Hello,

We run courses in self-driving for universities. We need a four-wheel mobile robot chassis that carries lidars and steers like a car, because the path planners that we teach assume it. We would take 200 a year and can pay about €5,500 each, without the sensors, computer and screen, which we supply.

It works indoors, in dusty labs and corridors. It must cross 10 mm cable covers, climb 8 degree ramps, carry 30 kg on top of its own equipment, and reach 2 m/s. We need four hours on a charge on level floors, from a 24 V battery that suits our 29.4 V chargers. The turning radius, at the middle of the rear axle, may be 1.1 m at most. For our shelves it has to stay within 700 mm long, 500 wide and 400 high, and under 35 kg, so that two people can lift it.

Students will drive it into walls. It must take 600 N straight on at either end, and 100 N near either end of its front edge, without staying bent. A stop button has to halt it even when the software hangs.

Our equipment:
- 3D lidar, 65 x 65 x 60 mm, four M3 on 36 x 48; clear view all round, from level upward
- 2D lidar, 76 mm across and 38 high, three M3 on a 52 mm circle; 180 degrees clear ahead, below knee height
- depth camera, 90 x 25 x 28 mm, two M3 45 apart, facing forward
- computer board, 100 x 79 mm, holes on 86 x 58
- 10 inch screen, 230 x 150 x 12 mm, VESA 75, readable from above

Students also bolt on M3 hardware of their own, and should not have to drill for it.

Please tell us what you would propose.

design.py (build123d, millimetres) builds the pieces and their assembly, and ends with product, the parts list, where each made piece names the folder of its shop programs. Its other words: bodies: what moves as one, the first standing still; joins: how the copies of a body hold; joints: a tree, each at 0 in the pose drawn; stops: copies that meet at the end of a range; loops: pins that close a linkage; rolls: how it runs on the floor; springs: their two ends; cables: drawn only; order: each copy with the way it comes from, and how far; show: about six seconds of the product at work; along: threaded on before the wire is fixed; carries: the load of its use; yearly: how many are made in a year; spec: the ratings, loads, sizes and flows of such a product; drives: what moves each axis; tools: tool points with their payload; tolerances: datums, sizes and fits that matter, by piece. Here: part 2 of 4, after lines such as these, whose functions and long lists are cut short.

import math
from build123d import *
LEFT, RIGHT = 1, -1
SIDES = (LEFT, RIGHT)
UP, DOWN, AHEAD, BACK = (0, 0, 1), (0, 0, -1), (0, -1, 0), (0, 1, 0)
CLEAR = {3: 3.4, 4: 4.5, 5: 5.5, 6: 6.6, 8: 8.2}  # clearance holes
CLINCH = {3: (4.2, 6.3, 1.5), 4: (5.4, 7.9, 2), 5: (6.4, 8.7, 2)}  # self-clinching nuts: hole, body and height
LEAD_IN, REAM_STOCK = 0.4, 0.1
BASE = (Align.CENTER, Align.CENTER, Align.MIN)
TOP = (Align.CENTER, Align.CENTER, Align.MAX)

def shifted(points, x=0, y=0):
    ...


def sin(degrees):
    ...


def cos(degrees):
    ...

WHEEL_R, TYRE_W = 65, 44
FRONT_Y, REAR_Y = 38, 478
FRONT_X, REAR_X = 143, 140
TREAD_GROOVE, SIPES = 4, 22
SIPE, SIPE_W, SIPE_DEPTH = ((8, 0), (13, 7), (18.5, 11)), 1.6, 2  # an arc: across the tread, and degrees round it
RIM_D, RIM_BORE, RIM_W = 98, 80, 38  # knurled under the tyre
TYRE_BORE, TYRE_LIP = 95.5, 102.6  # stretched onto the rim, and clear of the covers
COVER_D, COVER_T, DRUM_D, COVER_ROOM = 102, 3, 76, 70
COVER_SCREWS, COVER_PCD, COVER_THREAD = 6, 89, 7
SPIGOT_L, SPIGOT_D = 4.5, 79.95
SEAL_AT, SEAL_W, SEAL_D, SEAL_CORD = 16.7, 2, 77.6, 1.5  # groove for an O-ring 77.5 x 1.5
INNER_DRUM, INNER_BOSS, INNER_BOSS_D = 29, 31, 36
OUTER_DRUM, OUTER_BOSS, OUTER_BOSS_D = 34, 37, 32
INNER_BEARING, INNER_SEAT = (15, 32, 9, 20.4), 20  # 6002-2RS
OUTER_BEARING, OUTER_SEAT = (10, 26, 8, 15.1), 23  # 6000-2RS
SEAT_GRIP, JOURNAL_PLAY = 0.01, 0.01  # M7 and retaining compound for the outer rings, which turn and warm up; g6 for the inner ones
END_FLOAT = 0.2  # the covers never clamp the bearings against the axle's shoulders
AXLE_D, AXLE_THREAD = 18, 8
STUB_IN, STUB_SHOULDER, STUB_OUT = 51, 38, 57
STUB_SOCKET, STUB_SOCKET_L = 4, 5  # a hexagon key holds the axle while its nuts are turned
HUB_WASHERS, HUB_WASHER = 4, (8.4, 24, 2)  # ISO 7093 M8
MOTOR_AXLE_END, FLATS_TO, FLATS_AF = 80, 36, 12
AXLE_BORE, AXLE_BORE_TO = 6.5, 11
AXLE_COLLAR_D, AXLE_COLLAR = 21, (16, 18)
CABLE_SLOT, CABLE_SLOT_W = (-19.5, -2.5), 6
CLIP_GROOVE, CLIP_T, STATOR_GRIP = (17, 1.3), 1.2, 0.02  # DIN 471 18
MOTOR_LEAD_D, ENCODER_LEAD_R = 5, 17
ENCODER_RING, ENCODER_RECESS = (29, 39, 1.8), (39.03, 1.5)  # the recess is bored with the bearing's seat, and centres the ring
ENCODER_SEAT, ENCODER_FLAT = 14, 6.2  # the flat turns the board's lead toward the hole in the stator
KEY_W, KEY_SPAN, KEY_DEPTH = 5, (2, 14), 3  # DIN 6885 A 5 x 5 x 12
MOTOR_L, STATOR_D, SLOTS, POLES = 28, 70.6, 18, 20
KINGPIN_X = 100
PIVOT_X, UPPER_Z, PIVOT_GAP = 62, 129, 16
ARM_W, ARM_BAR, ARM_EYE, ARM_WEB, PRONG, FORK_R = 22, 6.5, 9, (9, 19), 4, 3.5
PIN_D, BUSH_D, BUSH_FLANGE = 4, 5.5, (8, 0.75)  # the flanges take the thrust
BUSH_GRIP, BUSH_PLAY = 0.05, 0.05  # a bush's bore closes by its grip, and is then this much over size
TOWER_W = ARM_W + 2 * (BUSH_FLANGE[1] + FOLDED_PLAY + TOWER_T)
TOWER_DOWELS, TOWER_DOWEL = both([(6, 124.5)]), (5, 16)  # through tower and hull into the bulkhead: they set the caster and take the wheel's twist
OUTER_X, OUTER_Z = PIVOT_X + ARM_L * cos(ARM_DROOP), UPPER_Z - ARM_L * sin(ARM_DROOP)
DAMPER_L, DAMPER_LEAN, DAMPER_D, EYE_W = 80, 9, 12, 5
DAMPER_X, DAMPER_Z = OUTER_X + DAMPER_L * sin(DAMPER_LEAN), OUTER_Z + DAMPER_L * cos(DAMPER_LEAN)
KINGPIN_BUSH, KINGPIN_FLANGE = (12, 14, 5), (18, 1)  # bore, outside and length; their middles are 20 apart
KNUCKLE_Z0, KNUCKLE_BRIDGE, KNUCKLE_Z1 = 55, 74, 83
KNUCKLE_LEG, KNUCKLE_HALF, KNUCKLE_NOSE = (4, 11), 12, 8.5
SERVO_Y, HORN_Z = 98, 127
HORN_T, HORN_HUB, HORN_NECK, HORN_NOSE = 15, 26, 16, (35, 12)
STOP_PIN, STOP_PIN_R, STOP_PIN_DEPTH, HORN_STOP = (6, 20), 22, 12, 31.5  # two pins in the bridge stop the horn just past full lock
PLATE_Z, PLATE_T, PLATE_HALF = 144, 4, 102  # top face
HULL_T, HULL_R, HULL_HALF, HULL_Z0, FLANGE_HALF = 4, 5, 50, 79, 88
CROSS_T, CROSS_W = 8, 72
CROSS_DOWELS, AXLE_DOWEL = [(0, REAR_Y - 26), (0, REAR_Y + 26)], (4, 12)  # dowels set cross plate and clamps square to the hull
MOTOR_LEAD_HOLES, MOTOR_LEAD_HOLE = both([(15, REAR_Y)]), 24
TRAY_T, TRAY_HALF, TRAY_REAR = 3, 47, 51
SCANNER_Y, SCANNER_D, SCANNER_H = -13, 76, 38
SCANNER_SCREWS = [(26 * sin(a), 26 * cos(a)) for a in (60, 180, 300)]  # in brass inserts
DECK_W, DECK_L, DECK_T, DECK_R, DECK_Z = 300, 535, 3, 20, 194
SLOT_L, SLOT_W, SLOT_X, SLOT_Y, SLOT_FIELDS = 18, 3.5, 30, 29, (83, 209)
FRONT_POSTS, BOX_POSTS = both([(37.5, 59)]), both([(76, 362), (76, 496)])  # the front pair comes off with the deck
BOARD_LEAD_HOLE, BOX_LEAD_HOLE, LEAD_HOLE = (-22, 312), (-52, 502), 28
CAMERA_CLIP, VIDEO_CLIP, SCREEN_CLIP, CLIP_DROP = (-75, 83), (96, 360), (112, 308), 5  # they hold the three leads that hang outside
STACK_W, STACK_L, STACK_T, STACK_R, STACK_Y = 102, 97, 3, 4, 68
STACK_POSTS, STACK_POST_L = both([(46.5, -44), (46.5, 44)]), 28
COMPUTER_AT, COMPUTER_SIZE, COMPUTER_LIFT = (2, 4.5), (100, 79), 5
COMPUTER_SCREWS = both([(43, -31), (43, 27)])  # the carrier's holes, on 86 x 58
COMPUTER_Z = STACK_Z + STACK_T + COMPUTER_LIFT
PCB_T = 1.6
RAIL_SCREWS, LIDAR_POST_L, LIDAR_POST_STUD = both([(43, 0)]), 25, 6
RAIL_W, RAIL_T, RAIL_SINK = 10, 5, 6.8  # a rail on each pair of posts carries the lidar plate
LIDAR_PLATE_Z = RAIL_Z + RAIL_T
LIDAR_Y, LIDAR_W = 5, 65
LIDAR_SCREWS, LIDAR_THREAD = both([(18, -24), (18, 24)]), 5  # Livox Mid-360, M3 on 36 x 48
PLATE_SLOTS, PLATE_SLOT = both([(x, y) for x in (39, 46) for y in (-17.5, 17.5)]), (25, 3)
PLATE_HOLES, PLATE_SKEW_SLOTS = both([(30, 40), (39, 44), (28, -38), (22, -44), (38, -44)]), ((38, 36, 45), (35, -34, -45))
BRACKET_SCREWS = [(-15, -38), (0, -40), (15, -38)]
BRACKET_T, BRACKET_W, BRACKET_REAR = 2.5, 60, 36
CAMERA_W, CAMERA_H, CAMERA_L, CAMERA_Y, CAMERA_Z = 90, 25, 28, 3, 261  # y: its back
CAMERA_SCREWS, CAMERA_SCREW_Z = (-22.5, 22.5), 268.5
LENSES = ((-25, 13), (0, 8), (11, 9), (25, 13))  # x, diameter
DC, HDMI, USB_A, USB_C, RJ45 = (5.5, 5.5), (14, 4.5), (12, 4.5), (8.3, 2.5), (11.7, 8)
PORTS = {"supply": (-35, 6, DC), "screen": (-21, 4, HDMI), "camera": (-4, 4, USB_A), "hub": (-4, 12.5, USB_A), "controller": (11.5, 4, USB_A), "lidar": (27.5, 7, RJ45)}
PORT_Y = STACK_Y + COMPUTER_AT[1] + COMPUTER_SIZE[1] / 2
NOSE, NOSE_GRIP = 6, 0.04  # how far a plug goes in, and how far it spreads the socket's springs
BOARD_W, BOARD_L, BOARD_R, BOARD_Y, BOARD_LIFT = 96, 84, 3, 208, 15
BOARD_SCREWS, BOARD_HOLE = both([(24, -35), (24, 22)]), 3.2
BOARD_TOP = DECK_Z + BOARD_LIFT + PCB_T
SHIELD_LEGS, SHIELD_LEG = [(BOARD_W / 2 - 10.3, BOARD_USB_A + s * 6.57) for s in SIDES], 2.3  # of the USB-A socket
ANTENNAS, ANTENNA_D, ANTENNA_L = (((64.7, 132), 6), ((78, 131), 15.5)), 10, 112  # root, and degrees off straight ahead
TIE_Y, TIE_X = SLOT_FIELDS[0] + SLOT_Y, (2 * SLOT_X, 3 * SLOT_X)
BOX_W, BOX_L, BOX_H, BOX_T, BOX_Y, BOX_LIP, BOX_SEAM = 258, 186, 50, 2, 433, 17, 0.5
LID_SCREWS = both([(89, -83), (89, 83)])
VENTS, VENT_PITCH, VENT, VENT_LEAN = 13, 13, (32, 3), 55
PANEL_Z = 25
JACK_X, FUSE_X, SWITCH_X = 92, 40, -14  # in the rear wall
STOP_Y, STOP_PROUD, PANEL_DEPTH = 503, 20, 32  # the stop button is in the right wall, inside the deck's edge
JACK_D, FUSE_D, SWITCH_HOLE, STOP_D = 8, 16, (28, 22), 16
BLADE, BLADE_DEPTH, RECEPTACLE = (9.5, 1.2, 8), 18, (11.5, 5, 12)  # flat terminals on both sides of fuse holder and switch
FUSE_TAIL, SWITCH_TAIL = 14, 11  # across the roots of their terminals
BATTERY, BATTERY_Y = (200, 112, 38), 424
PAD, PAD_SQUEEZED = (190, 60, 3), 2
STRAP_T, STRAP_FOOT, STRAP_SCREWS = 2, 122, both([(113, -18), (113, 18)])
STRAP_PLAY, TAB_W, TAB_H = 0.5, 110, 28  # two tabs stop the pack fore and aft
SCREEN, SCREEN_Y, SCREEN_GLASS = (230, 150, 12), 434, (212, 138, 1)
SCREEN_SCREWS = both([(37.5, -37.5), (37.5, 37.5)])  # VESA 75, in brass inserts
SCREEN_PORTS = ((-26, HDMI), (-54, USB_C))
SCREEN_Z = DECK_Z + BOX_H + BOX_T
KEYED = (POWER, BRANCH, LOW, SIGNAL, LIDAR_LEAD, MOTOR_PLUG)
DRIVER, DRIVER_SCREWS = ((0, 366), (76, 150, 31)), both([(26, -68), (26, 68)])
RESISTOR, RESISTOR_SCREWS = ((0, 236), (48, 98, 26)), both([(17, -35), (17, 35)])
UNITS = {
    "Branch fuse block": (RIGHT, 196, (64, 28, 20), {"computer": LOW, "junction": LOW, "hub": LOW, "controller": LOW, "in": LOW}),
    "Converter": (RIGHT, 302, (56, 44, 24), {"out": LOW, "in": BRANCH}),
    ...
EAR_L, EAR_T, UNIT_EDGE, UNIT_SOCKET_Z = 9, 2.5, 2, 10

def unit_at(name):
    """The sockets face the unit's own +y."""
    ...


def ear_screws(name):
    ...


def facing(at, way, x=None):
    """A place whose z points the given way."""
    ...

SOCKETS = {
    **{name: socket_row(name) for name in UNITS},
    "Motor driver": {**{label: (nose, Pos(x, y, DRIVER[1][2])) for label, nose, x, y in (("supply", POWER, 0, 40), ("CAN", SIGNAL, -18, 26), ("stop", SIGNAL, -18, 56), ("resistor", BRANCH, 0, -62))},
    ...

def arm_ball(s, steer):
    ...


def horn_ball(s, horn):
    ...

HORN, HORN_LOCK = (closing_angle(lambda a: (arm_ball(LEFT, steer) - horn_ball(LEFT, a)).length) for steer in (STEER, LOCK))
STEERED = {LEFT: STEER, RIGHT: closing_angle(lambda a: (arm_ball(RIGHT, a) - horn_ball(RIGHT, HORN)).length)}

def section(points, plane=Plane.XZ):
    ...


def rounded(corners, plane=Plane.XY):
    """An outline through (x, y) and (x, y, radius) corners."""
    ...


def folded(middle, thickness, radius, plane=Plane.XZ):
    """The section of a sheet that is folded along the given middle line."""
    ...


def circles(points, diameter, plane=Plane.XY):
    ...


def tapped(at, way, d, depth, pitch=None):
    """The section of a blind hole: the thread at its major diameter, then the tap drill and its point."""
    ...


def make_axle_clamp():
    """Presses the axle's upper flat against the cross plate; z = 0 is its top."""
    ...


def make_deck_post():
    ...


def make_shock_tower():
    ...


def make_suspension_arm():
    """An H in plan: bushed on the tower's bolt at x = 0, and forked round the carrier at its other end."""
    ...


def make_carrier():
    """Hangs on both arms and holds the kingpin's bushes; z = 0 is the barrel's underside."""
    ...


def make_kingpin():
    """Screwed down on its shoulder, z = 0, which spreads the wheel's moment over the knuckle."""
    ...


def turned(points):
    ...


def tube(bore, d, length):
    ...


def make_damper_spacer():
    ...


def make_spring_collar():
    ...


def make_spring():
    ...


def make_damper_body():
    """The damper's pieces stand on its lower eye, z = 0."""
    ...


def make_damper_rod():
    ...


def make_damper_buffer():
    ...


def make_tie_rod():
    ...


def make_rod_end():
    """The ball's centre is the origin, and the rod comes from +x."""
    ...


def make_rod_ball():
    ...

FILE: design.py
# ================================================================ wheels
def make_tyre():
    half, shoulder = TYRE_W / 2, (59.5, 19)
    crown = (shoulder[1] ** 2 + (WHEEL_R - shoulder[0]) ** 2) / (2 * (WHEEL_R - shoulder[0]))
    tread = lambda z, angle: Vector(WHEEL_R - crown + math.sqrt(crown**2 - z * z), 0, z).rotate(Axis.Z, angle)
    with BuildPart() as tyre:
        with BuildSketch(Plane.XZ):
            with BuildLine():
                Polyline((53.5, -half), (TYRE_LIP / 2, -half), (TYRE_LIP / 2, -RIM_W / 2), (TYRE_BORE / 2, -RIM_W / 2), (TYRE_BORE / 2, RIM_W / 2), (TYRE_LIP / 2, RIM_W / 2), (TYRE_LIP / 2, half), (53.5, half))
                TangentArc((53.5, half), shoulder, tangent=(1, 0))
                ThreePointArc(shoulder, (WHEEL_R, 0), (shoulder[0], -shoulder[1]))
                TangentArc((53.5, -half), (shoulder[0], -shoulder[1]), tangent=(1, 0))
            make_face()
            with Locations((WHEEL_R, TREAD_GROOVE), (WHEEL_R, -TREAD_GROOVE)):
                Rectangle(3.4, 1, mode=Mode.SUBTRACT)
        revolve(axis=Axis.Z)
        for s in SIDES:
            start, middle, end = (tread(s * z, angle) for z, angle in SIPE)
            crown_centre = Vector(middle.X, middle.Y).normalized() * (WHEEL_R - crown)
            plane = Plane(middle, z_dir=middle - crown_centre)
            with BuildPart(mode=Mode.PRIVATE) as sipe:
                with BuildSketch(plane):
                    SlotArc(Edge.make_three_point_arc(*(tuple(plane.to_local_coords(p))[:2] for p in (start, middle, end))), SIPE_W)
                extrude(amount=SIPE_DEPTH, both=True)
            with PolarLocations(0, SIPES):
                add(sipe.part, mode=Mode.SUBTRACT)
    return tyre.part


COVER_HOLES = [(COVER_PCD / 2 * cos(k * 360 / COVER_SCREWS), COVER_PCD / 2 * sin(k * 360 / COVER_SCREWS)) for k in range(COVER_SCREWS)]
RIM_HOLES = [((x, y, s * RIM_W / 2), (0, 0, -s)) for s in SIDES for x, y in COVER_HOLES]
RIM_EDGE = 0.8


def make_rim():
    with BuildPart() as rim:
        with BuildSketch():
            Circle(RIM_D / 2)
            Circle(RIM_BORE / 2, mode=Mode.SUBTRACT)
        extrude(amount=RIM_W / 2, both=True)
        chamfer(rim.edges().filter_by(GeomType.CIRCLE), RIM_EDGE)
        for at, way in RIM_HOLES:
            revolve(tapped(at, way, 3, COVER_THREAD), Axis(at, way), mode=Mode.SUBTRACT)
    return rim.part


COVER_FACE, COVER_BACK = RIM_W / 2 + COVER_T, RIM_W / 2 - SPIGOT_L
COVER_SPIGOT = [(SPIGOT_D / 2 - LEAD_IN, COVER_BACK), (SPIGOT_D / 2, COVER_BACK + LEAD_IN), (SPIGOT_D / 2, RIM_W / 2), (COVER_D / 2 - LEAD_IN, RIM_W / 2), (COVER_D / 2, RIM_W / 2 + LEAD_IN)]


def cover_outside(drum, edge, boss=None):
    """From the flange's rim in to the middle."""
    points = [(COVER_D / 2, COVER_FACE - LEAD_IN), (COVER_D / 2 - LEAD_IN, COVER_FACE), (DRUM_D / 2, COVER_FACE), (DRUM_D / 2, drum - edge), (DRUM_D / 2 - edge, drum)]
    return points + ([(boss[0] / 2, drum), (boss[0] / 2, boss[1] - 0.5), (boss[0] / 2 - 0.5, boss[1])] if boss else [])


def cover_inside(bearing, seat, recess=None):
    """From the spigot in: the room, a recess for the encoder's ring, the bearing's seat, and a relief that clears its inner ring."""
    d, width, relief = bearing[1] - SEAT_GRIP, bearing[2], bearing[1] / 2 - 2.5
    floor = [(COVER_ROOM / 2, seat)]
    if recess:
        r, z = recess[0] / 2, seat - recess[1]
        floor = [(COVER_ROOM / 2, z), (r + LEAD_IN, z), (r, z + LEAD_IN), (r, seat)]
    return [(COVER_ROOM / 2, COVER_BACK), *floor, (d / 2 + LEAD_IN, seat), (d / 2, seat + LEAD_IN), (d / 2, seat + width), (relief, seat + width), (relief, seat + width + 0.5)]


# Outside, inside and axle hole of each cover
INNER_COVER = (cover_outside(INNER_DRUM, 0.8, (INNER_BOSS_D, INNER_BOSS)), cover_inside(INNER_BEARING, INNER_SEAT), 16)
FRONT_COVER = (cover_outside(OUTER_DRUM, 0.8, (OUTER_BOSS_D, OUTER_BOSS)), cover_inside(OUTER_BEARING, OUTER_SEAT), 11)
MOTOR_COVER = (cover_outside(OUTER_DRUM, 1.5), cover_inside(OUTER_BEARING, OUTER_SEAT, ENCODER_RECESS), 0)


def cover(outside, inside, hole):
    with BuildPart() as part:
        revolve(section([*COVER_SPIGOT, *outside, (hole / 2, outside[-1][1]), (hole / 2, inside[-1][1]), *reversed(inside)]), Axis.Z)
        with BuildSketch(Plane.XY.offset(SEAL_AT)):
            Circle(RIM_BORE / 2 + 1)
            Circle(SEAL_D / 2, mode=Mode.SUBTRACT)
        extrude(amount=SEAL_W / 2, both=True, mode=Mode.SUBTRACT)
        extrude(circles(COVER_HOLES, CLEAR[3]), COVER_FACE, mode=Mode.SUBTRACT)
    return part.part


def make_inner_cover():
    return cover(*INNER_COVER)


def make_front_cover():
    return cover(*FRONT_COVER)


def make_motor_cover():
    return cover(*MOTOR_COVER)


STUB_SEAT = FRONT_X - KINGPIN_X - KNUCKLE_LEG[1]
INNER_R, OUTER_R = ((bearing[0] - JOURNAL_PLAY) / 2 for bearing in (INNER_BEARING, OUTER_BEARING))
OUTER_SHOULDER = OUTER_SEAT - END_FLOAT
# Each half of an axle, from its end to the middle
STUB_INNER = [(AXLE_THREAD / 2 - 0.8, -STUB_IN), (AXLE_THREAD / 2, 0.8 - STUB_IN), (AXLE_THREAD / 2, -STUB_SEAT), (INNER_R - LEAD_IN, -STUB_SEAT), (INNER_R, LEAD_IN - STUB_SEAT), (INNER_R, -INNER_SEAT), (AXLE_D / 2, -INNER_SEAT)]
STUB_OUTER = [(AXLE_THREAD / 2 - 0.8, STUB_OUT), (AXLE_THREAD / 2, STUB_OUT - 0.8), (AXLE_THREAD / 2, STUB_SHOULDER), (OUTER_R - 0.2, STUB_SHOULDER), (OUTER_R, STUB_SHOULDER - 0.2), (OUTER_R, OUTER_SHOULDER),
              (7, OUTER_SHOULDER), (AXLE_D / 2, OUTER_SHOULDER - 2)]
STUB_THREAD = 13.5
STUB_PILOT, STUB_PILOT_L = STUB_SOCKET + 0.1, STUB_SOCKET_L + 2
MOTOR_AXLE_TIP = OUTER_SEAT + OUTER_BEARING[2]
MOTOR_INNER = [(INNER_R - LEAD_IN, -MOTOR_AXLE_END), (INNER_R, LEAD_IN - MOTOR_AXLE_END), (INNER_R, -INNER_SEAT), (AXLE_D / 2 - LEAD_IN, -INNER_SEAT), (AXLE_D / 2, LEAD_IN - INNER_SEAT),
               (AXLE_D / 2, AXLE_COLLAR[0]), (AXLE_COLLAR_D / 2, AXLE_COLLAR[0])]
MOTOR_OUTER = [(OUTER_R - LEAD_IN, MOTOR_AXLE_TIP), (OUTER_R, MOTOR_AXLE_TIP - LEAD_IN), (OUTER_R, OUTER_SHOULDER), (ENCODER_SEAT / 2 - LEAD_IN, OUTER_SHOULDER),
               (ENCODER_SEAT / 2, OUTER_SHOULDER - LEAD_IN), (ENCODER_SEAT / 2, AXLE_COLLAR[1]), (AXLE_COLLAR_D / 2, AXLE_COLLAR[1])]


def make_front_axle():
    with BuildPart() as axle:
        pilot = [(STUB_PILOT / 2, STUB_OUT), (STUB_PILOT / 2, STUB_OUT - STUB_PILOT_L), (0, STUB_OUT - STUB_PILOT_L - 0.3 * STUB_PILOT)]
        revolve(section([(0, -STUB_IN), *STUB_INNER, *reversed(STUB_OUTER), *pilot]), Axis.Z)
        with BuildSketch(Plane.XY.offset(STUB_OUT)):
            RegularPolygon(STUB_SOCKET / 2, 6, major_radius=False)
        extrude(amount=-STUB_SOCKET_L, mode=Mode.SUBTRACT)
    return axle.part


def make_motor_axle():
    """Hollow for the motor's lead, which comes out through the slot beside the keyway, toward +y."""
    with BuildPart() as axle:
        bore = [(0, 0.3 * AXLE_BORE - AXLE_BORE_TO), (AXLE_BORE / 2, -AXLE_BORE_TO), (AXLE_BORE / 2, -MOTOR_AXLE_END)]
        revolve(section([*bore, *MOTOR_INNER, *reversed(MOTOR_OUTER), (0, MOTOR_AXLE_TIP)]), Axis.Z)
        with BuildSketch():
            Circle(AXLE_D)
            Circle(CLIP_GROOVE[0] / 2, mode=Mode.SUBTRACT)
        extrude(amount=-CLIP_GROOVE[1], mode=Mode.SUBTRACT)
        with Locations(*[(s * (FLATS_AF / 2 + 2), 0, -FLATS_TO) for s in SIDES]):
            Box(4, AXLE_D, MOTOR_AXLE_END, align=TOP, mode=Mode.SUBTRACT)
        with Locations((0, ENCODER_FLAT, AXLE_COLLAR[1])):
            Box(AXLE_D, AXLE_D, AXLE_D, align=(Align.CENTER, Align.MIN, Align.MIN), mode=Mode.SUBTRACT)
        for (start, end), width, floor in ((CABLE_SLOT, CABLE_SLOT_W, 0), (KEY_SPAN, KEY_W, AXLE_D / 2 - KEY_DEPTH)):
            with BuildSketch(Plane.XZ.offset(-floor)):
                with Locations((0, (start + end) / 2)):
                    SlotOverall(end - start, width, rotation=90)
            extrude(amount=-AXLE_D, mode=Mode.SUBTRACT)
    return axle.part


def make_stator_clip():
    """Its gap faces the lead."""
    with BuildPart() as clip:
        with BuildSketch(Plane.XY.offset(-CLIP_GROOVE[1])):
            Circle(CLIP_GROOVE[0] / 2 + 2.4)
            Circle(CLIP_GROOVE[0] / 2, mode=Mode.SUBTRACT)
            Rectangle(CABLE_SLOT_W, AXLE_D, align=(Align.CENTER, Align.MIN), mode=Mode.SUBTRACT)
        extrude(amount=CLIP_T)
    return clip.part


def make_lead_seal():
    """Shuts the axle's bore round the lead, with its wall squeezed by a fifth; z = 0 is the axle's end."""
    bore, r = MOTOR_LEAD_D / 2, AXLE_BORE / 2 + 0.2
    return turned([(bore, -1.5), (5, -1.5), (5, 0), (r, 0), (r, 7), (r - LEAD_IN, 8), (bore, 8)])


def make_stator_key():
    with BuildPart() as key:
        with BuildSketch(Plane.XZ.offset(KEY_DEPTH - AXLE_D / 2)):
            with Locations((0, sum(KEY_SPAN) / 2)):
                SlotOverall(KEY_SPAN[1] - KEY_SPAN[0], KEY_W, rotation=90)
        extrude(amount=-KEY_W)
    return key.part


def make_stator():
    with BuildPart() as stator:
        with BuildSketch():
            Circle(STATOR_D / 2)
            Circle(33.6, mode=Mode.SUBTRACT)
            with PolarLocations(34.5, SLOTS, 180 / SLOTS):
                Rectangle(4, 2, mode=Mode.SUBTRACT)
            with PolarLocations(28, SLOTS):
                Rectangle(12, 4)
            Circle(23.5)
            Circle(19.5, mode=Mode.SUBTRACT)
        extrude(amount=MOTOR_L / 2, both=True)
        bore = (AXLE_D - STATOR_GRIP) / 2
        revolve(section([(bore, 0), (20, 0), (20, 6), (14, 6), (14, AXLE_COLLAR[0]), (bore, AXLE_COLLAR[0])]), Axis.Z)
        extrude(circles([(0, ENCODER_LEAD_R)], 4), 6, mode=Mode.SUBTRACT)
        Box(KEY_W + 0.02, AXLE_D / 2 + 2.3, AXLE_COLLAR[0], align=(Align.CENTER, Align.MIN, Align.MIN), mode=Mode.SUBTRACT)
    return stator.part


def make_winding():
    with BuildPart() as winding:
        with BuildPart(mode=Mode.PRIVATE) as coil:
            with BuildSketch(Plane.YZ.offset(24)):
                RectangleRounded(8, MOTOR_L + 8, 3)
                Rectangle(4, MOTOR_L, mode=Mode.SUBTRACT)
            extrude(amount=8.5)
        with PolarLocations(0, SLOTS):
            add(coil.part)
        revolve(section([(23, MOTOR_L / 2 + 1), (26, MOTOR_L / 2 + 1), (26, MOTOR_L / 2 + 3), (23, MOTOR_L / 2 + 3)]), Axis.Z)
    return winding.part


def make_magnet_ring():
    with BuildPart() as ring:
        with BuildSketch():
            Circle(SPIGOT_D / 2)
            Circle(STATOR_D / 2 + 0.5, mode=Mode.SUBTRACT)
            with PolarLocations(STATOR_D / 2 + 1, POLES):
                Rectangle(3.6, 1.2, mode=Mode.SUBTRACT)
        extrude(amount=MOTOR_L / 2, both=True)
    return ring.part


def make_encoder_board():
    with BuildPart() as board:
        with BuildSketch():
            Circle(21)
            Circle(ENCODER_SEAT / 2 + 0.02, mode=Mode.SUBTRACT)
            with Locations((0, ENCODER_FLAT + 0.05)):
                Rectangle(ENCODER_SEAT, 2, align=(Align.CENTER, Align.MIN))
        extrude(amount=PCB_T)
        with Locations((0, ENCODER_LEAD_R, PCB_T)):
            Box(6, 5, 1, align=BASE)
    return board.part


def make_encoder_ring():
    return tube(*ENCODER_RING)


# ================================================================ sensor stack
def make_computer_plate():
    with BuildPart() as plate:
        with BuildSketch():
            RectangleRounded(STACK_W, STACK_L, STACK_R)
            add(circles(STACK_POSTS, CLEAR[3]), mode=Mode.SUBTRACT)
            add(circles(COMPUTER_SCREWS, CLINCH[3][0]), mode=Mode.SUBTRACT)
            with GridLocations(12, 0, 5, 1):
                SlotOverall(56, 6, rotation=90, mode=Mode.SUBTRACT)
        extrude(amount=STACK_T)
    return plate.part


def make_lidar_plate():
    with BuildPart() as plate:
        with BuildSketch():
            RectangleRounded(STACK_W, STACK_L, STACK_R)
            add(circles(RAIL_SCREWS + BRACKET_SCREWS + shifted(LIDAR_SCREWS, y=LIDAR_Y), CLEAR[3]), mode=Mode.SUBTRACT)
            add(circles(STACK_POSTS + PLATE_HOLES, PLATE_SLOT[1]), mode=Mode.SUBTRACT)
            with Locations(*PLATE_SLOTS):
                SlotOverall(*PLATE_SLOT, rotation=90, mode=Mode.SUBTRACT)
            with Locations(*[Location((s * x, y), s * angle) for s in SIDES for x, y, angle in PLATE_SKEW_SLOTS]):
                SlotOverall(6, PLATE_SLOT[1], mode=Mode.SUBTRACT)
        extrude(amount=STACK_T)
    return plate.part


RAIL_ENDS = [(0, y) for _, y in COMPUTER_SCREWS[::2]]


def rail_outline():
    (_, front), (_, rear) = RAIL_ENDS
    with BuildSketch() as outline:
        with Locations((0, (front + rear) / 2)):
            SlotCenterToCenter(rear - front, RAIL_W, rotation=90)
    return outline.sketch


def make_lidar_rail():
    """The origin is under the lidar plate's screw."""
    with BuildPart() as rail:
        extrude(rail_outline(), RAIL_T)
        Cylinder(1.5, RAIL_T, align=BASE, mode=Mode.SUBTRACT)
        with Locations(*[(x, y, RAIL_T) for x, y in RAIL_ENDS]):
            CounterSinkHole(CLEAR[3] / 2, RAIL_SINK / 2, counter_sink_angle=90)
    return rail.part


def make_camera_bracket():
    """z = 0 lies under the lidar plate."""
    wall, top = CAMERA_Y + BRACKET_T / 2, CAMERA_Z + CAMERA_H / 2 - LIDAR_PLATE_Z
    with BuildPart() as bracket:
        extrude(folded([(wall, top), (wall, -BRACKET_T / 2), (BRACKET_REAR, -BRACKET_T / 2)], BRACKET_T, BRACKET_T, Plane.YZ), BRACKET_W / 2, both=True)
        fillet([e for e in bracket.edges() if abs(e.length - BRACKET_T) < 0.01], 3)
        extrude(circles(shifted(BRACKET_SCREWS, y=STACK_Y), CLEAR[3]), BRACKET_T, dir=DOWN, mode=Mode.SUBTRACT)
        extrude(circles([(x, CAMERA_SCREW_Z - LIDAR_PLATE_Z) for x in CAMERA_SCREWS], CLEAR[3], Plane.XZ), 10, both=True, mode=Mode.SUBTRACT)
    return bracket.part


def make_camera():
    """y = 0 is its back."""
    with BuildPart() as camera:
        with BuildSketch(Plane.XZ):
            SlotOverall(CAMERA_W, CAMERA_H)
        extrude(amount=CAMERA_L)
        fillet(camera.faces().sort_by(Axis.Y)[-1].edges(), 2)
        fillet(camera.faces().sort_by(Axis.Y)[0].edges(), 0.8)
        with BuildSketch(Plane.XZ.offset(CAMERA_L)):
            SlotOverall(CAMERA_W - 3, CAMERA_H - 3)
        extrude(amount=-2, mode=Mode.SUBTRACT)
        extrude(circles([(x, CAMERA_SCREW_Z - CAMERA_Z) for x in CAMERA_SCREWS], 3, Plane.XZ), 6, mode=Mode.SUBTRACT)
        with Locations((-CAMERA_W / 2, -7, 0)):
            Box(2 * NOSE, *USB_C, mode=Mode.SUBTRACT)
    return camera.part


def make_camera_window():
    with BuildPart() as window:
        with BuildSketch(Plane.XZ.offset(CAMERA_L - 0.2)):
            SlotOverall(CAMERA_W - 3, CAMERA_H - 3)
            for x, d in LENSES:
                with Locations((x, 0)):
                    Circle(d / 2, mode=Mode.SUBTRACT)
        extrude(amount=-1.8)
    return window.part


def lens(d):
    with BuildPart() as part:
        with BuildSketch(Plane.XZ):
            with BuildLine():
                Polyline((0, 1.5), (0, 0), (d / 2, 0), (d / 2, 1.2), (0.36 * d, 1.2), (0.3 * d, 0.6))
                TangentArc((0, 1.5), (0.3 * d, 0.6), tangent=(1, 0))
            make_face()
        revolve(axis=Axis.Z)
    return part.part


LIDAR_BODY, LIDAR_RING, LIDAR_DOME, LIDAR_SOCKET_Z, LIDAR_FINS = 26, 38, 22, 15, 8


def make_lidar():
    half = LIDAR_W / 2
    with BuildPart() as lidar:
        extrude(rounded([(-half, 0), (half, 0), (half, LIDAR_BODY, 6), (-half, LIDAR_BODY, 6)], Plane.XZ), half, both=True)
        fillet([e for f in lidar.faces().filter_by(Axis.Y) for e in f.edges() if e.center().Z > 1], 3.5)
        for k in range(LIDAR_FINS):
            y = (k - (LIDAR_FINS - 1) / 2) * 7.2
            root = max(17.5, math.sqrt(max(24.5**2 - y * y, 0)))
            with BuildSketch(Plane.XY.offset(LIDAR_BODY - 7)):
                with Locations(*[(s * (root + 10), y) for s in SIDES]):
                    SlotOverall(20, 4.2)
            extrude(amount=7, mode=Mode.SUBTRACT)
            for s in SIDES:
                with BuildSketch(Plane.YZ.offset(s * half)):
                    with Locations((y, 20)):
                        SlotOverall(30, 4.2, rotation=90)
                extrude(amount=4, both=True, mode=Mode.SUBTRACT)
        neck = [(0, LIDAR_BODY - 1), (24.2, LIDAR_BODY - 1), (24.2, LIDAR_BODY), (21, LIDAR_BODY, 3), (21, 31), (25, 31, 0.8), (25, LIDAR_RING, 1.2), (0, LIDAR_RING)]
        revolve(rounded(neck, Plane.XZ), Axis.Z)
        extrude(circles([(0, LIDAR_SOCKET_Z)], 12, Plane.XZ.offset(-half)), -8)
        extrude(circles(LIDAR_SCREWS, 3), LIDAR_THREAD, mode=Mode.SUBTRACT)
    return lidar.part


def make_lidar_dome():
    with BuildPart() as dome:
        Sphere(LIDAR_DOME, arc_size1=0, align=BASE)
    return dome.part


def make_lidar_plug():
    return turned([(6, 0), (7.5, 0), (7.5, 10), (6.5, 10.5), (6.5, 19), (4, 27), (0, 27), (0, 7), (6, 7)])


def make_scanner():
    r = SCANNER_D / 2
    with BuildPart() as scanner:
        with BuildSketch(Plane.XZ):
            add(rounded([(0, 0), (r, 0, 1), (r, 11), (r - 0.6, 11), (r - 0.6, 12), (r - 0.2, 12), (r - 1, SCANNER_H, 3.5), (r - 6, SCANNER_H), (r - 6.5, SCANNER_H - 0.5), (0, SCANNER_H - 0.5)]))
        revolve(axis=Axis.Z)
        extrude(circles(SCANNER_SCREWS, 3), 7, mode=Mode.SUBTRACT)
        add(socket_rooms("Plane lidar"), mode=Mode.SUBTRACT)
    return scanner.part


def make_computer():
    """Carrier board with module, heat sink and fan, drive and radio card; x and y as on its plate, z = 0 its underside."""
    with BuildPart() as computer:
        with BuildSketch():
            with Locations(COMPUTER_AT):
                RectangleRounded(*COMPUTER_SIZE, 2)
            add(circles(COMPUTER_SCREWS, 3.2), mode=Mode.SUBTRACT)
        extrude(amount=PCB_T)
        for (x, y, z), size in (((0, -4, PCB_T), (70, 45, 6.4)), ((0, -4, 8), (58, 39, 4)), ((0, -4, 20), (58, 39, 7)), ((-8, -12, -3), (60, 22, 3)), ((20, 24, -3), (22, 30, 3))):
            with Locations((x, y, z)):
                Box(*size, align=BASE)
        with Locations((0, -4, 12)):
            with GridLocations(0, 3.8, 1, 11):
                Box(58, 1, 8, align=BASE)
        with BuildSketch(Plane.XY.offset(27)):
            with Locations((0, -4)):
                Circle(16.5)
                Circle(10, mode=Mode.SUBTRACT)
        extrude(amount=-5, mode=Mode.SUBTRACT)
    return computer.part


def make_computer_sockets():
    """The row of shielded sockets along the carrier's rear edge; z = 0 is the top of the board."""
    rear = PORT_Y - STACK_Y
    with BuildPart() as sockets:
        with Locations((-2.5, rear - 12, 0)):
            Box(66, 2, 1, align=BASE)
        for x, width, height in ((-35, 8.5, 11), (-21, 16, 7), (-4, 14.5, 16), (11.5, 14.5, 16), (27.5, 16, 13.5)):
            with Locations((x, rear, 0)):
                Box(width, 14, height, align=(Align.CENTER, Align.MAX, Align.MIN))
        for x, z, (width, height) in PORTS.values():
            with Locations((x, rear, z)):
                Box(width, 2 * NOSE, height, mode=Mode.SUBTRACT)
    return sockets.part


def make_pin_header():
    with BuildPart() as header:
        Box(5, 50.8, 2.5, align=BASE)
        with GridLocations(2.54, 2.54, 2, 20):
            Box(0.7, 0.7, 7.5, align=BASE)
    return header.part


def nose_outline(nose, grip=0):
    """A keyed nose has the two corners of one end cut off."""
    x, y = nose[0] / 2, (nose[1] + grip) / 2
    key = 0.3 * nose[1] * (nose in KEYED)
    end = [(x - key, -y), (x, key - y), (x, y - key), (x - key, y)] if key else [(x, -y), (x, y)]
    return section([(-x, -y), *end, (-x, y)], Plane.XY)

def socket_rooms(name):
    """What the noses of its plugs take up in a unit."""
    with BuildPart(mode=Mode.PRIVATE) as rooms:
        for nose, mouth in SOCKETS[name].values():
            extrude(mouth * nose_outline(nose), NOSE, both=True)
    return rooms.part


def plug(nose, width, height, length, boot=4, ribs=0):
    """A moulded plug: its nose goes into the socket toward -z, and the lead leaves toward +z."""
    with BuildPart() as part:
        extrude(nose_outline(nose, NOSE_GRIP), -NOSE)
        with BuildSketch():
            RectangleRounded(width, height, min(width, height) * 0.35)
        extrude(amount=length - boot)
        if boot:
            with Locations((0, 0, length - boot)):
                Cone(min(height / 2, 3.5) - 0.2, 2.4, boot, align=BASE)
        for k in range(ribs):
            with BuildSketch(Plane.XY.offset(length - boot + (k + 0.5) * boot / (ribs + 0.5))):
                Circle(height / 2)
                Circle(2.1, mode=Mode.SUBTRACT)
            extrude(amount=0.7, mode=Mode.SUBTRACT)
    return part.part


def socket(nose, length):
    """A board socket that stands on z = 0, with its mouth at y = 0, facing +y."""
    with BuildPart() as part:
        Box(nose[0] + 0.8, length, nose[1] + 2.2, align=(Align.CENTER, Align.MAX, Align.MIN))
        with Locations((0, 0, nose[1] / 2 + 1.6)):
            Box(nose[0], 2 * NOSE, nose[1], mode=Mode.SUBTRACT)
    return part.part


def make_receiver():
    with BuildPart() as receiver:
        Box(USB_A[0], USB_A[1] + NOSE_GRIP, NOSE, align=TOP)
        with BuildSketch():
            RectangleRounded(15, 7, 1.5)
        extrude(amount=16)
    return receiver.part


def make_controller_board():
    with BuildPart() as board:
        with BuildSketch():
            RectangleRounded(BOARD_W, BOARD_L, BOARD_R)
            add(circles(BOARD_SCREWS, BOARD_HOLE), mode=Mode.SUBTRACT)
            add(circles(SHIELD_LEGS, SHIELD_LEG), mode=Mode.SUBTRACT)
        extrude(amount=PCB_T)
    return board.part


def make_antenna():
    r = ANTENNA_D / 2
    with BuildPart() as antenna:
        with BuildSketch(Plane.XZ):
            add(rounded([(0, 0), (r, 0, 1), (r, 13), (r - 0.6, 13), (r - 0.6, 14), (r, 14), (r, 26), (r - 0.5, 26.5), (r - 0.9, ANTENNA_L - 12), (r - 1.3, ANTENNA_L - 11.5), (r - 0.8, ANTENNA_L - 11),
                         (r - 1, ANTENNA_L, 3.4), (0, ANTENNA_L)]))
        revolve(axis=Axis.Z)
    return antenna.part


def make_antenna_connector():
    return turned([(0, 0), (4, 0), (4, -2.6), (3.6, -3), (2.2, -3), (2.2, -7), (0, -7)])


def make_cable_tie():
    """Drawn tight over both antennas and under the deck, through two slots; z = 0 is the deck's top."""
    inside = [(TIE_X[0] + SLOT_W / 2, -DECK_T), (TIE_X[1] - SLOT_W / 2, -DECK_T), (TIE_X[1] - SLOT_W / 2, ANTENNA_D, 5), (TIE_X[0] + SLOT_W / 2, ANTENNA_D, 5)]
    outside = [(TIE_X[0] + SLOT_W / 2 - 1, -DECK_T - 1, 1), (TIE_X[1] - SLOT_W / 2 + 1, -DECK_T - 1, 1), (TIE_X[1] - SLOT_W / 2 + 1, ANTENNA_D + 1, 6), (TIE_X[0] + SLOT_W / 2 - 1, ANTENNA_D + 1, 6)]
    with BuildPart() as tie:
        with BuildSketch(Plane.XZ):
            add(rounded(outside))
            add(rounded(inside), mode=Mode.SUBTRACT)
        extrude(amount=1.25, both=True)
        with Locations((TIE_X[1] + 1.25, 0, 1)):
            Box(4, 4.5, 4, align=BASE)
    return tie.part


# ================================================================ rear box
def make_rear_box():
    """An open box with a lip along its front and rear walls; z = 0 is its underside."""
    x, y, top, bend = (BOX_W - BOX_T) / 2, (BOX_L - BOX_T) / 2, BOX_H - BOX_T / 2, 2 * BOX_T
    lip, mid = BOX_L / 2 - BOX_LIP, BOX_T / 2
    with BuildPart() as box:
        extrude(folded([(-lip, top), (-y, top), (-y, mid), (y, mid), (y, top), (lip, top)], BOX_T, BOX_T, Plane.YZ), BOX_W / 2 - BOX_T - BOX_SEAM, both=True)
        with Locations(*[(s * BOX_W / 2, 0, 0) for s in SIDES]):
            Box(2 * (bend + 1), BOX_L, bend + 1, align=BASE, mode=Mode.SUBTRACT)
        extrude(folded([(-x, BOX_H), (-x, mid), (x, mid), (x, BOX_H)], BOX_T, BOX_T), BOX_L / 2 - bend - 1, both=True)
        with Locations(*[(s * x, 0, bend + 1) for s in SIDES]):
            Box(BOX_T, BOX_L, BOX_H - bend - 1, align=BASE)
        with BuildSketch(Plane.XZ.offset(y)):
            with Locations((0, PANEL_Z)):
                with GridLocations(VENT_PITCH, 0, VENTS, 1):
                    SlotOverall(*VENT, rotation=-VENT_LEAN)
        extrude(amount=BOX_T, both=True, mode=Mode.SUBTRACT)
        with BuildSketch(Plane.XZ.offset(-y)):
            for at, d in ((JACK_X, JACK_D), (FUSE_X, FUSE_D)):
                add(circles([(at, PANEL_Z)], d + 0.3))
            with Locations((SWITCH_X, PANEL_Z)):
                Rectangle(*SWITCH_HOLE)
        extrude(amount=BOX_T, both=True, mode=Mode.SUBTRACT)
        extrude(circles([(STOP_Y - BOX_Y, PANEL_Z)], STOP_D + 0.3, Plane.YZ.offset(-x)), BOX_T, both=True, mode=Mode.SUBTRACT)
        extrude(circles(shifted(BOX_POSTS + shifted(STRAP_SCREWS, y=BATTERY_Y), y=-BOX_Y), CLEAR[4]), BOX_T, mode=Mode.SUBTRACT)
        extrude(circles(shifted([BOX_LEAD_HOLE], y=-BOX_Y), LEAD_HOLE), BOX_T, mode=Mode.SUBTRACT)
        extrude(circles(LID_SCREWS, CLINCH[3][0], Plane.XY.offset(BOX_H - BOX_T)), BOX_T, mode=Mode.SUBTRACT)
    return box.part


def make_screen_carrier():
    with BuildPart() as carrier:
        with BuildSketch():
            RectangleRounded(BOX_W, BOX_L, 1.5)
            add(circles(LID_SCREWS, CLEAR[3]), mode=Mode.SUBTRACT)
            add(circles(shifted(SCREEN_SCREWS, y=SCREEN_Y - BOX_Y), CLEAR[4]), mode=Mode.SUBTRACT)
        extrude(amount=BOX_T)
    return carrier.part


STRAP_H = BATTERY[2] + 2 * PAD_SQUEEZED


def make_battery_strap():
    """A hat across the pack, with a tab folded down over its front and its rear."""
    leg, tab = (size / 2 + play + STRAP_T / 2 for size, play in zip(BATTERY, (2 * STRAP_PLAY, STRAP_PLAY)))
    top, mid = STRAP_H + STRAP_T / 2, STRAP_T / 2
    with BuildPart() as strap:
        extrude(folded([(-STRAP_FOOT, mid), (-leg, mid), (-leg, top), (leg, top), (leg, mid), (STRAP_FOOT, mid)], STRAP_T, STRAP_T), PAD[1] / 2, both=True)
        fillet([e for e in strap.edges().filter_by(Axis.Z) if abs(e.length - STRAP_T) < 0.01], 3)
        extrude(folded([(-tab, top - TAB_H), (-tab, top), (tab, top), (tab, top - TAB_H)], STRAP_T, STRAP_T, Plane.YZ), TAB_W / 2, both=True)
        fillet([e for e in strap.edges().filter_by(Axis.Y) if abs(e.center().Z - top + TAB_H) < 0.01], 3)
        extrude(circles(STRAP_SCREWS, CLEAR[4]), STRAP_T, mode=Mode.SUBTRACT)
    return strap.part


def make_battery_pad():
    with BuildPart() as pad:
        with BuildSketch():
            RectangleRounded(*PAD[:2], 4)
        extrude(amount=PAD[2])
    return pad.part


def make_battery():
    with BuildPart() as battery:
        Box(*BATTERY, align=BASE)
        fillet(battery.edges(), 4)
        add(socket_rooms("Battery"), mode=Mode.SUBTRACT)
    return battery.part


def make_screen():
    with BuildPart() as screen:
        with BuildSketch():
            RectangleRounded(*SCREEN[:2], 2)
        extrude(amount=SCREEN[2])
        with Locations((0, 0, SCREEN[2])):
            Box(SCREEN_GLASS[0] + 2, SCREEN_GLASS[1] + 2, SCREEN_GLASS[2], align=TOP, mode=Mode.SUBTRACT)
        extrude(circles(SCREEN_SCREWS, 4), 7, mode=Mode.SUBTRACT)
        for y, nose in SCREEN_PORTS:
            with Locations((SCREEN[0] / 2, y, SCREEN[2] / 2)):
                Box(2 * NOSE, *nose, mode=Mode.SUBTRACT)
    return screen.part


def make_screen_glass():
    with BuildPart() as glass:
        Box(*SCREEN_GLASS, align=TOP)
    return glass.part


def make_screen_key():
    return turned([(0, 0), (4.8, 0), (4.8, 0.5), (4.3, 1), (0, 1)])


def terminals(width):
    """The roots of the flat terminals on both sides of a panel unit."""
    return [facing((s * width / 2, 0, -BLADE_DEPTH), (s, 0, 0), UP) for s in SIDES]


def blades(width):
    with BuildPart(mode=Mode.PRIVATE) as pair:
        with Locations(*[root * Pos(0, 0, -1) for root in terminals(width)]):
            Box(BLADE[0], BLADE[1], BLADE[2] + 1, align=BASE)
    return pair.part


def make_receptacle():
    with BuildPart() as receptacle:
        with BuildSketch():
            RectangleRounded(*RECEPTACLE[:2], 1.5)
        extrude(amount=RECEPTACLE[2])
        Box(BLADE[0], BLADE[1] - NOSE_GRIP, BLADE[2], align=BASE, mode=Mode.SUBTRACT)
    return receptacle.part


def make_main_switch():
    """Panel units have the panel's outer face at z = 0."""
    with BuildPart() as switch:
        Box(SWITCH_HOLE[0] - 0.1, SWITCH_HOLE[1] - 0.1, 12, align=TOP)
        Box(SWITCH_TAIL, SWITCH_HOLE[1] - 0.1, 24, align=TOP)
        add(blades(SWITCH_TAIL))
        Box(SWITCH_HOLE[0] + 3, SWITCH_HOLE[1] + 3, 2, align=BASE)
        extrude(section([(-11, 2), (11, 2), (11, 7), (0, 4), (-11, 3)]), 8, both=True)
        for s in SIDES:
            edge = s * (SWITCH_HOLE[0] / 2 - 0.1)
            extrude(section([(edge, -BOX_T), (edge + s * 0.6, -BOX_T), (edge, -BOX_T - 6)]), 3, both=True)
    return switch.part


def make_fuse_holder():
    """Goes in from behind the panel; its cap unscrews outside."""
    r, neck = FUSE_TAIL / 2, FUSE_D / 2
    with BuildPart() as holder:
        revolve(section([(0, -PANEL_DEPTH), (r, -PANEL_DEPTH), (r, -8), (10, -8), (10, -BOX_T), (neck, -BOX_T), (neck, 5), (7, 5), (7, 10), (0, 10)]), Axis.Z)
        add(blades(FUSE_TAIL))
    return holder.part


def make_stop_button():
    with BuildPart() as button:
        revolve(section([(0, -PANEL_DEPTH), (7, -PANEL_DEPTH), (7, -10), (STOP_D / 2, -10), (STOP_D / 2, 0), (10, 0), (10, 6), (6, 6), (6, 10), (15, 10), (15, 15), (11, 19), (0, STOP_PROUD)]), Axis.Z)
        add(socket_rooms("Stop button"), mode=Mode.SUBTRACT)
    return button.part


def make_charging_socket():
    return turned([(0, -13), (3.25, -13), (3.25, -8), (JACK_D / 2, -8), (JACK_D / 2, 0), (5, 0), (5, 2), (2.8, 2), (2.8, -7), (1, -7), (1, 0), (0, 0)])


# ================================================================ power units
def unit(name, fuses=0, fins=0):
    """A cased unit with a screwing ear at each end; its fuses pull out toward -y."""
    length, depth, height = UNITS[name][2]
    with BuildPart() as part:
        with BuildSketch():
            RectangleRounded(length, depth, 1.5)
        extrude(amount=height)
        with BuildSketch():
            SlotOverall(length + 2 * EAR_L, EAR_L)
            add(circles(ear_screws(name), CLEAR[3]), mode=Mode.SUBTRACT)
        extrude(amount=EAR_T)
        add(socket_rooms(name), mode=Mode.SUBTRACT)
        if fuses:
            with Locations((0, -depth / 2, height / 2)):
                with GridLocations(length / fuses, 0, fuses, 1):
                    Box(3.8, 10, 11)
        if fins:
            with Locations((0, 0, height)):
                with GridLocations(length / (fins + 1), 0, fins, 1):
                    Box(3, depth, 6, align=TOP, mode=Mode.SUBTRACT)
    return part.part


def make_motor_driver():
    width, length, height = DRIVER[1]
    with BuildPart() as driver:
        with BuildSketch():
            RectangleRounded(width, length, 3)
        extrude(amount=height)
        with Locations((0, -18, height)):
            with GridLocations(7, 0, 9, 1):
                Box(3.5, 60, 8, align=TOP, mode=Mode.SUBTRACT)
        extrude(circles(DRIVER_SCREWS, 4), 8, mode=Mode.SUBTRACT)
        add(socket_rooms("Motor driver"), mode=Mode.SUBTRACT)
    return driver.part


def make_brake_resistor():
    """In a finned housing, which passes its heat on to the hull."""
    width, length, height = RESISTOR[1]
    with BuildPart() as resistor:
        Box(width, length, height, align=BASE)
        with Locations(*[(s * x, 0, height) for s in SIDES for x in (12, 19)]):
            Box(3.5, length, 10, align=TOP, mode=Mode.SUBTRACT)
        extrude(circles(RESISTOR_SCREWS, 4), 8, mode=Mode.SUBTRACT)
        add(socket_rooms("Brake resistor"), mode=Mode.SUBTRACT)
    return resistor.part


def make_cable_clip():
    """Stuck under the deck, z = 0; the lead runs along y."""
    with BuildPart() as clip:
        with BuildSketch():
            RectangleRounded(12, 12, 2)
        extrude(amount=-1.5)
        with BuildSketch(Plane.XZ):
            with Locations((0, -CLIP_DROP)):
                Circle(3.9)
                Circle(2.3, mode=Mode.SUBTRACT)
                Rectangle(2.5, 5, align=(Align.CENTER, Align.MAX), mode=Mode.SUBTRACT)
        extrude(amount=3, both=True)
    return clip.part


def grommet(length, width, sheet):
    """For a hole or slot of that size in a sheet that lies below z = 0."""
    outline = lambda more: SlotOverall(length + more, width + more) if length > width else Circle((width + more) / 2)
    with BuildPart() as part:
        for z, height, more in ((0, 1.2, 3), (-sheet, sheet, 0), (-sheet - 1.2, 1.2, 3)):
            with BuildSketch(Plane.XY.offset(z)):
                outline(more)
            extrude(amount=height)
        with BuildSketch():
            outline(-3)
        extrude(amount=sheet + 2, both=True, mode=Mode.SUBTRACT)
    return part.part


# ================================================================ standard parts
KEY_AF = {3: 2.5, 4: 3, 5: 4}


def cap_screw(d, length):
    """ISO 4762"""
    with BuildPart() as screw:
        r = {3: 5.5, 4: 7, 5: 8.5}[d] / 2
        revolve(section([(0, -length), (d / 2, -length), (d / 2, 0), (r, 0), (r, 0.9 * d), (0.9 * r, d), (0, d)]), Axis.Z)
        with BuildSketch(Plane.XY.offset(d)):
            RegularPolygon(KEY_AF[d] / 2, 6, major_radius=False)
        extrude(amount=-0.55 * d, mode=Mode.SUBTRACT)
    return screw.part


def button_screw(d, length):
    """ISO 7380"""
    r, high = {3: 5.7, 4: 7.6, 5: 9.5, 6: 10.5}[d] / 2, 0.55 * d
    with BuildPart() as screw:
        with BuildSketch(Plane.XZ):
            with BuildLine():
                Polyline((0.42 * d, high), (0, high), (0, -length), (d / 2, -length), (d / 2, 0), (r, 0), (r, 0.08 * d))
                RadiusArc((0.42 * d, high), (r, 0.08 * d), 1.1 * d)
            make_face()
        revolve(axis=Axis.Z)
        with BuildSketch(Plane.XY.offset(high)):
            RegularPolygon({3: 2, 4: 2.5, 5: 3, 6: 4}[d] / 2, 6, major_radius=False)
        extrude(amount=-0.35 * d, mode=Mode.SUBTRACT)
    return screw.part


def pan_screw(length):
    """ISO 7045 M4"""
    with BuildPart() as screw:
        with BuildSketch(Plane.XZ):
            add(rounded([(0, -length), (2, -length), (2, 0), (4, 0), (4, 3.1, 1.8), (0, 3.1)]))
        revolve(axis=Axis.Z)
        for plane in (Plane.XZ, Plane.YZ):
            extrude(section([(-2.2, 3.1), (-0.6, 1), (0.6, 1), (2.2, 3.1)], plane), 0.45, both=True, mode=Mode.SUBTRACT)
    return screw.part


def dowel(d, length):
    """ISO 2338"""
    return turned([(0, 0), (0.4 * d, 0), (d / 2, 0.1 * d), (d / 2, length - 0.1 * d), (0.4 * d, length), (0, length)])


def countersunk_screw(length):
    """ISO 10642 M3"""
    with BuildPart() as screw:
        revolve(section([(0, -length), (1.5, -length), (1.5, -1.86), (3.36, 0), (0, 0)]), Axis.Z)
        with BuildSketch():
            RegularPolygon(1, 6, major_radius=False)
        extrude(amount=-1.1, mode=Mode.SUBTRACT)
    return screw.part


PIN_HEAD, PIN_THREAD = 2.6, 5.5


def shoulder_screw(length, head):
    with BuildPart() as screw:
        r, high = PIN_D / 2 - 0.015, PIN_HEAD
        revolve(section([(0, -length - PIN_THREAD), (1.5, -length - PIN_THREAD), (1.5, -length), (r - 0.2, -length), (r, 0.2 - length), (r, 0), (head / 2, 0), (head / 2, high - 0.8), (head / 2 - 0.8, high), (0, high)]), Axis.Z)
        with BuildSketch(Plane.XY.offset(high)):
            RegularPolygon(1.25, 6, major_radius=False)
        extrude(amount=-1.8, mode=Mode.SUBTRACT)
    return screw.part


def nut(d, across, high, collar=0):
    with BuildPart() as part:
        with BuildSketch():
            RegularPolygon(across / 2, 6, major_radius=False)
        extrude(amount=high)
        edge = 0.06 * across
        revolve(section([(0, 0), (across / 2, 0), (0.6 * across, edge), (0.6 * across, high - edge), (across / 2, high), (0, high)]), Axis.Z, mode=Mode.INTERSECT)
        if collar:
            with Locations((0, 0, high)):
                Cone(0.47 * across, 0.4 * across, collar, align=BASE)
        Cylinder(d / 2, high + collar, align=BASE, mode=Mode.SUBTRACT)
    return part.part


def standoff(length, stud=0):
    """A hexagon spacer, M3: tapped from both ends, or with a stud below."""
    with BuildPart() as part:
        with BuildSketch():
            RegularPolygon(2.5, 6, major_radius=False)
        extrude(amount=length)
        with Locations((0, 0, length)):
            Cylinder(1.5, min(length, 9), align=TOP, mode=Mode.SUBTRACT)
        if stud:
            Cylinder(1.5, stud, align=TOP)
        else:
            Cylinder(1.5, min(length, 9), align=BASE, mode=Mode.SUBTRACT)
    return part.part


def clinch_nut(d):
    hole, body, high = CLINCH[d]
    return turned([(d / 2, -0.9), (hole / 2, -0.9), (hole / 2, 0), (body / 2, 0), (body / 2, high), (d / 2, high)])


def inner_ring(bearing):
    return tube(bearing[0], bearing[3], bearing[2])


def outer_ring(bearing):
    return tube(bearing[3] + 0.1, bearing[1], bearing[2])


def flanged_bush(shaft, d, length, flange):
    """As it is before it is pressed into a hole of d; z = 0 is the flange's outer face."""
    bore, r = shaft + BUSH_GRIP + BUSH_PLAY, (d + BUSH_GRIP) / 2
    return turned([(bore / 2, 0), (flange[0] / 2, 0), (flange[0] / 2, flange[1]), (r, flange[1]), (r, length - 0.3), (r - 0.3, length), (bore / 2, length)])


def make_o_ring():
    with BuildPart() as ring:
        Torus((77.5 + SEAL_CORD) / 2, SEAL_CORD / 2)
    return ring.part


# ================================================================ places
def spots(points, z, way=UP, x=0, y=0):
    return [facing((px + x, py + y, z), way) for px, py in points]


def sided(s, x, z):
    """On the front axle's line, with x outward."""
    return Pos(s * x, FRONT_Y, z) * Rot(0, 0, 0 if s == LEFT else 180)


def knuckle_at(s):
    return Pos(s * KINGPIN_X, FRONT_Y, WHEEL_R) * Rot(0, 0, STEERED[s])


def front_wheel(s):
    return knuckle_at(s) * Pos(s * (FRONT_X - KINGPIN_X), 0, 0) * Rot(0, s * 90, 0)


def rear_wheel(s):
    return Pos(s * REAR_X, REAR_Y, WHEEL_R) * Rot(0, s * 90, 0)


def damper_at(s):
    return sided(s, OUTER_X, OUTER_Z) * Rot(0, DAMPER_LEAN, 0)


def z_of(place):
    return Plane(place).z_dir


FLIP = Rot(180, 0, 0)
WHEELS = [front_wheel(LEFT), front_wheel(RIGHT), rear_wheel(LEFT), rear_wheel(RIGHT)]
FRONT_WHEELS, REAR_WHEELS = WHEELS[:2], WHEELS[2:]
HORN_AT = Pos(0, SERVO_Y, HORN_Z) * Rot(0, 0, HORN)
# Upper and lower on the left, then on the right
INNER_PIVOTS = [(s * PIVOT_X, UPPER_Z - k * PIVOT_GAP) for s in SIDES for k in (0, 1)]
OUTER_PIVOTS = [(s * OUTER_X, OUTER_Z - k * PIVOT_GAP) for s in SIDES for k in (0, 1)]
TOWER_PIVOTS = INNER_PIVOTS + [(s * DAMPER_X, DAMPER_Z) for s in SIDES]
# The ball at the horn and the one at the knuckle, on the left, then on the right: centre, the way its screw's head faces, and the rod's other end
BALLS = [ball for s in SIDES for ball in ((horn_ball(s, HORN), Vector(s, 0, 1).normalized().rotate(Axis.Z, HORN), arm_ball(s, STEERED[s])),
                                          (arm_ball(s, STEERED[s]), Vector(-s, 0, -1).normalized().rotate(Axis.Z, STEERED[s]), horn_ball(s, HORN)))]
ROD_FACES = [BALLS[k][1] - BALLS[k + 1][1] for k in (0, 2)]  # both ends of a rod are set parallel, midway between their balls' axes
ROD_ENDS = [facing(at, ROD_FACES[k // 2] - (way := (to - at).normalized()) * ROD_FACES[k // 2].dot(way), way) for k, (at, _, to) in enumerate(BALLS)]
LIDAR_AT = Pos(0, STACK_Y + LIDAR_Y, LIDAR_PLATE_Z + STACK_T)
CAMERA_AT = Pos(0, CAMERA_Y, CAMERA_Z)
ANTENNAS_AT = [facing((x, y, DECK_Z + ANTENNA_D / 2), (sin(angle), -cos(angle), 0)) for (x, y), angle in ANTENNAS]
BOX_FLOOR, BOX_REAR, BOARD_REAR = DECK_Z + BOX_T, BOX_Y + BOX_L / 2, BOARD_Y + BOARD_L / 2
HULL_FLOOR, CROSS_Z, PANEL_LEVEL = HULL_Z0 + HULL_T, HULL_Z0 - CROSS_T, DECK_Z + PANEL_Z


def on_pivot(pivot, y, way=AHEAD):
    return facing((pivot[0], FRONT_Y + y, pivot[1]), way)


def panel(x):
    return facing((x, BOX_REAR, PANEL_LEVEL), BACK, (1, 0, 0))


def port(name):
    return facing((PORTS[name][0], PORT_Y, COMPUTER_Z + PCB_T + PORTS[name][1]), BACK, (1, 0, 0))


def board_port(x, nose):
    return facing((x, BOARD_REAR, BOARD_TOP + 1.6 + nose[1] / 2), BACK, (1, 0, 0))


def screen_port(k):
    return facing((SCREEN[0] / 2, SCREEN_Y + SCREEN_PORTS[k][0], SCREEN_Z + SCREEN[2] / 2), (1, 0, 0), BACK)


CAMERA_PORT = CAMERA_AT * facing((-CAMERA_W / 2, -7, 0), (-1, 0, 0), BACK)
LIDAR_PORT = LIDAR_AT * facing((0, LIDAR_W / 2 + 1, LIDAR_SOCKET_Z), BACK)
PLUG_L, LONG_PLUG_L, SHORT_PLUG_L = 20, 28, 12
UNITS_AT = {**{name: unit_at(name) for name in UNITS}, "Motor driver": Pos(*DRIVER[0], HULL_FLOOR), "Brake resistor": Pos(*RESISTOR[0], HULL_FLOOR), "Servo": Pos(0, SERVO_Y, PLATE_Z),
            "Plane lidar": Pos(0, SCANNER_Y, PLATE_Z + TRAY_T), "Battery": Pos(0, BATTERY_Y, BOX_FLOOR + PAD_SQUEEZED), "Stop button": facing((-BOX_W / 2, STOP_Y, PANEL_LEVEL), (-1, 0, 0), BACK)}
TERMINALS = [panel(x) * root for x, width in ((FUSE_X, FUSE_TAIL), (SWITCH_X, SWITCH_TAIL)) for root in terminals(width)]  # in the order of the current


def mouth(name, label):
    return UNITS_AT[name] * SOCKETS[name][label][1]


def sockets_for(nose):
    return [(name, label) for name, sockets in SOCKETS.items() for label, (fits, _) in sockets.items() if fits == nose]


def mouths(nose):
    return [mouth(*socket_name) for socket_name in sockets_for(nose)]


if __name__ == "__main__":
    tyre, rim, inner_cover, front_cover, motor_cover, o_ring = make_tyre(), make_rim(), make_inner_cover(), make_front_cover(), make_motor_cover(), make_o_ring()
    front_axle, motor_axle, key, stator, winding, magnets = make_front_axle(), make_motor_axle(), make_stator_key(), make_stator(), make_winding(), make_magnet_ring()
    encoder_board, encoder_ring, stator_clip, lead_seal = make_encoder_board(), make_encoder_ring(), make_stator_clip(), make_lead_seal()
    clamp, deck_post, rail, cable_clip = make_axle_clamp(), make_deck_post(), make_lidar_rail(), make_cable_clip()
    tower, arm, carrier, kingpin = make_shock_tower(), make_suspension_arm(), make_carrier(), make_kingpin()
    damper_body, damper_rod, buffer, spring, collar, spacer = make_damper_body(), make_damper_rod(), make_damper_buffer(), make_spring(), make_spring_collar(), make_damper_spacer()
    tie_rod, rod_end, rod_ball, pad = make_tie_rod(), make_rod_end(), make_rod_ball(), make_battery_pad()
    antenna, antenna_connector, receptacle = make_antenna(), make_antenna_connector(), make_receptacle()
    rings = {b: (inner_ring(b), outer_ring(b)) for b in (INNER_BEARING, OUTER_BEARING)}
    button = {size: button_screw(*size) for size in ((3, 6), (3, 8), (4, 8), (4, 10), (4, 12), (5, 12), (5, 16), (6, 16))}
    cap = {size: cap_screw(*size) for size in ((3, 10), (3, 12), (4, 16), (4, 20), (5, 16))}
    lock_nut, clinch, rail_screw = {3: nut(3, 5.5, 2.4, 1.6), 8: nut(8, 13, 6.8, 2.4)}, {d: clinch_nut(d) for d in CLINCH}, countersunk_screw(12)
    axle_nut, jam_nut, panel_nut, deck_screw = nut(8, 13, 6.8), nut(4, 7, 2.2), nut(STOP_D, 19, 3), pan_screw(12)
    axle_dowel, tower_dowel, stop_pin = dowel(*AXLE_DOWEL), dowel(*TOWER_DOWEL), dowel(*STOP_PIN)
    bush, kingpin_bush = flanged_bush(PIN_D, BUSH_D, PRONG, BUSH_FLANGE), flanged_bush(*KINGPIN_BUSH, KINGPIN_FLANGE)
    axle_washer, hub_washer, wide_washer = tube(8.4, 16, 1.6), tube(*HUB_WASHER), tube(3.2, 9, 0.8)
    tower_bolt, carrier_bolt = shoulder_screw(TOWER_W, 9), shoulder_screw(ARM_W, 7)
    stack_standoff, board_standoff, lidar_post = standoff(STACK_POST_L), standoff(BOARD_LIFT), standoff(LIDAR_POST_L, LIDAR_POST_STUD)
    computer_standoff = tube(3, CLINCH[3][0], STACK_T + COMPUTER_LIFT)
    usb_a_plug, usb_c_plug, usb_c_socket, network_plug = plug(USB_A, 15, 7.5, PLUG_L), plug(USB_C, 11.5, 5.6, LONG_PLUG_L, 7), socket(USB_C, 7.5), plug(RJ45, 14, 11, PLUG_L)
    keyed = {nose: plug(nose, nose[0] + 2, nose[1] + 2, SHORT_PLUG_L, 0) for nose in KEYED}
    motor_grommet = grommet(MOTOR_LEAD_HOLE, MOTOR_LEAD_HOLE, CROSS_T + HULL_T)
    lenses = {d: lens(d) for _, d in LENSES}
    lens_at = [CAMERA_AT * facing((x, 2 - CAMERA_L, 0), AHEAD) for x, _ in LENSES]
    kingpins_at = [knuckle_at(s) * Pos(0, 0, KNUCKLE_Z1 - WHEEL_R) for s in SIDES] + [HORN_AT * Pos(0, 0, -HORN_T) * FLIP]
    washers_end = STUB_SHOULDER + HUB_WASHERS * HUB_WASHER[2]
    leg_inside = STUB_SEAT + KNUCKLE_LEG[1] - KNUCKLE_LEG[0]
    lidar_plate_top = LIDAR_PLATE_Z + STACK_T
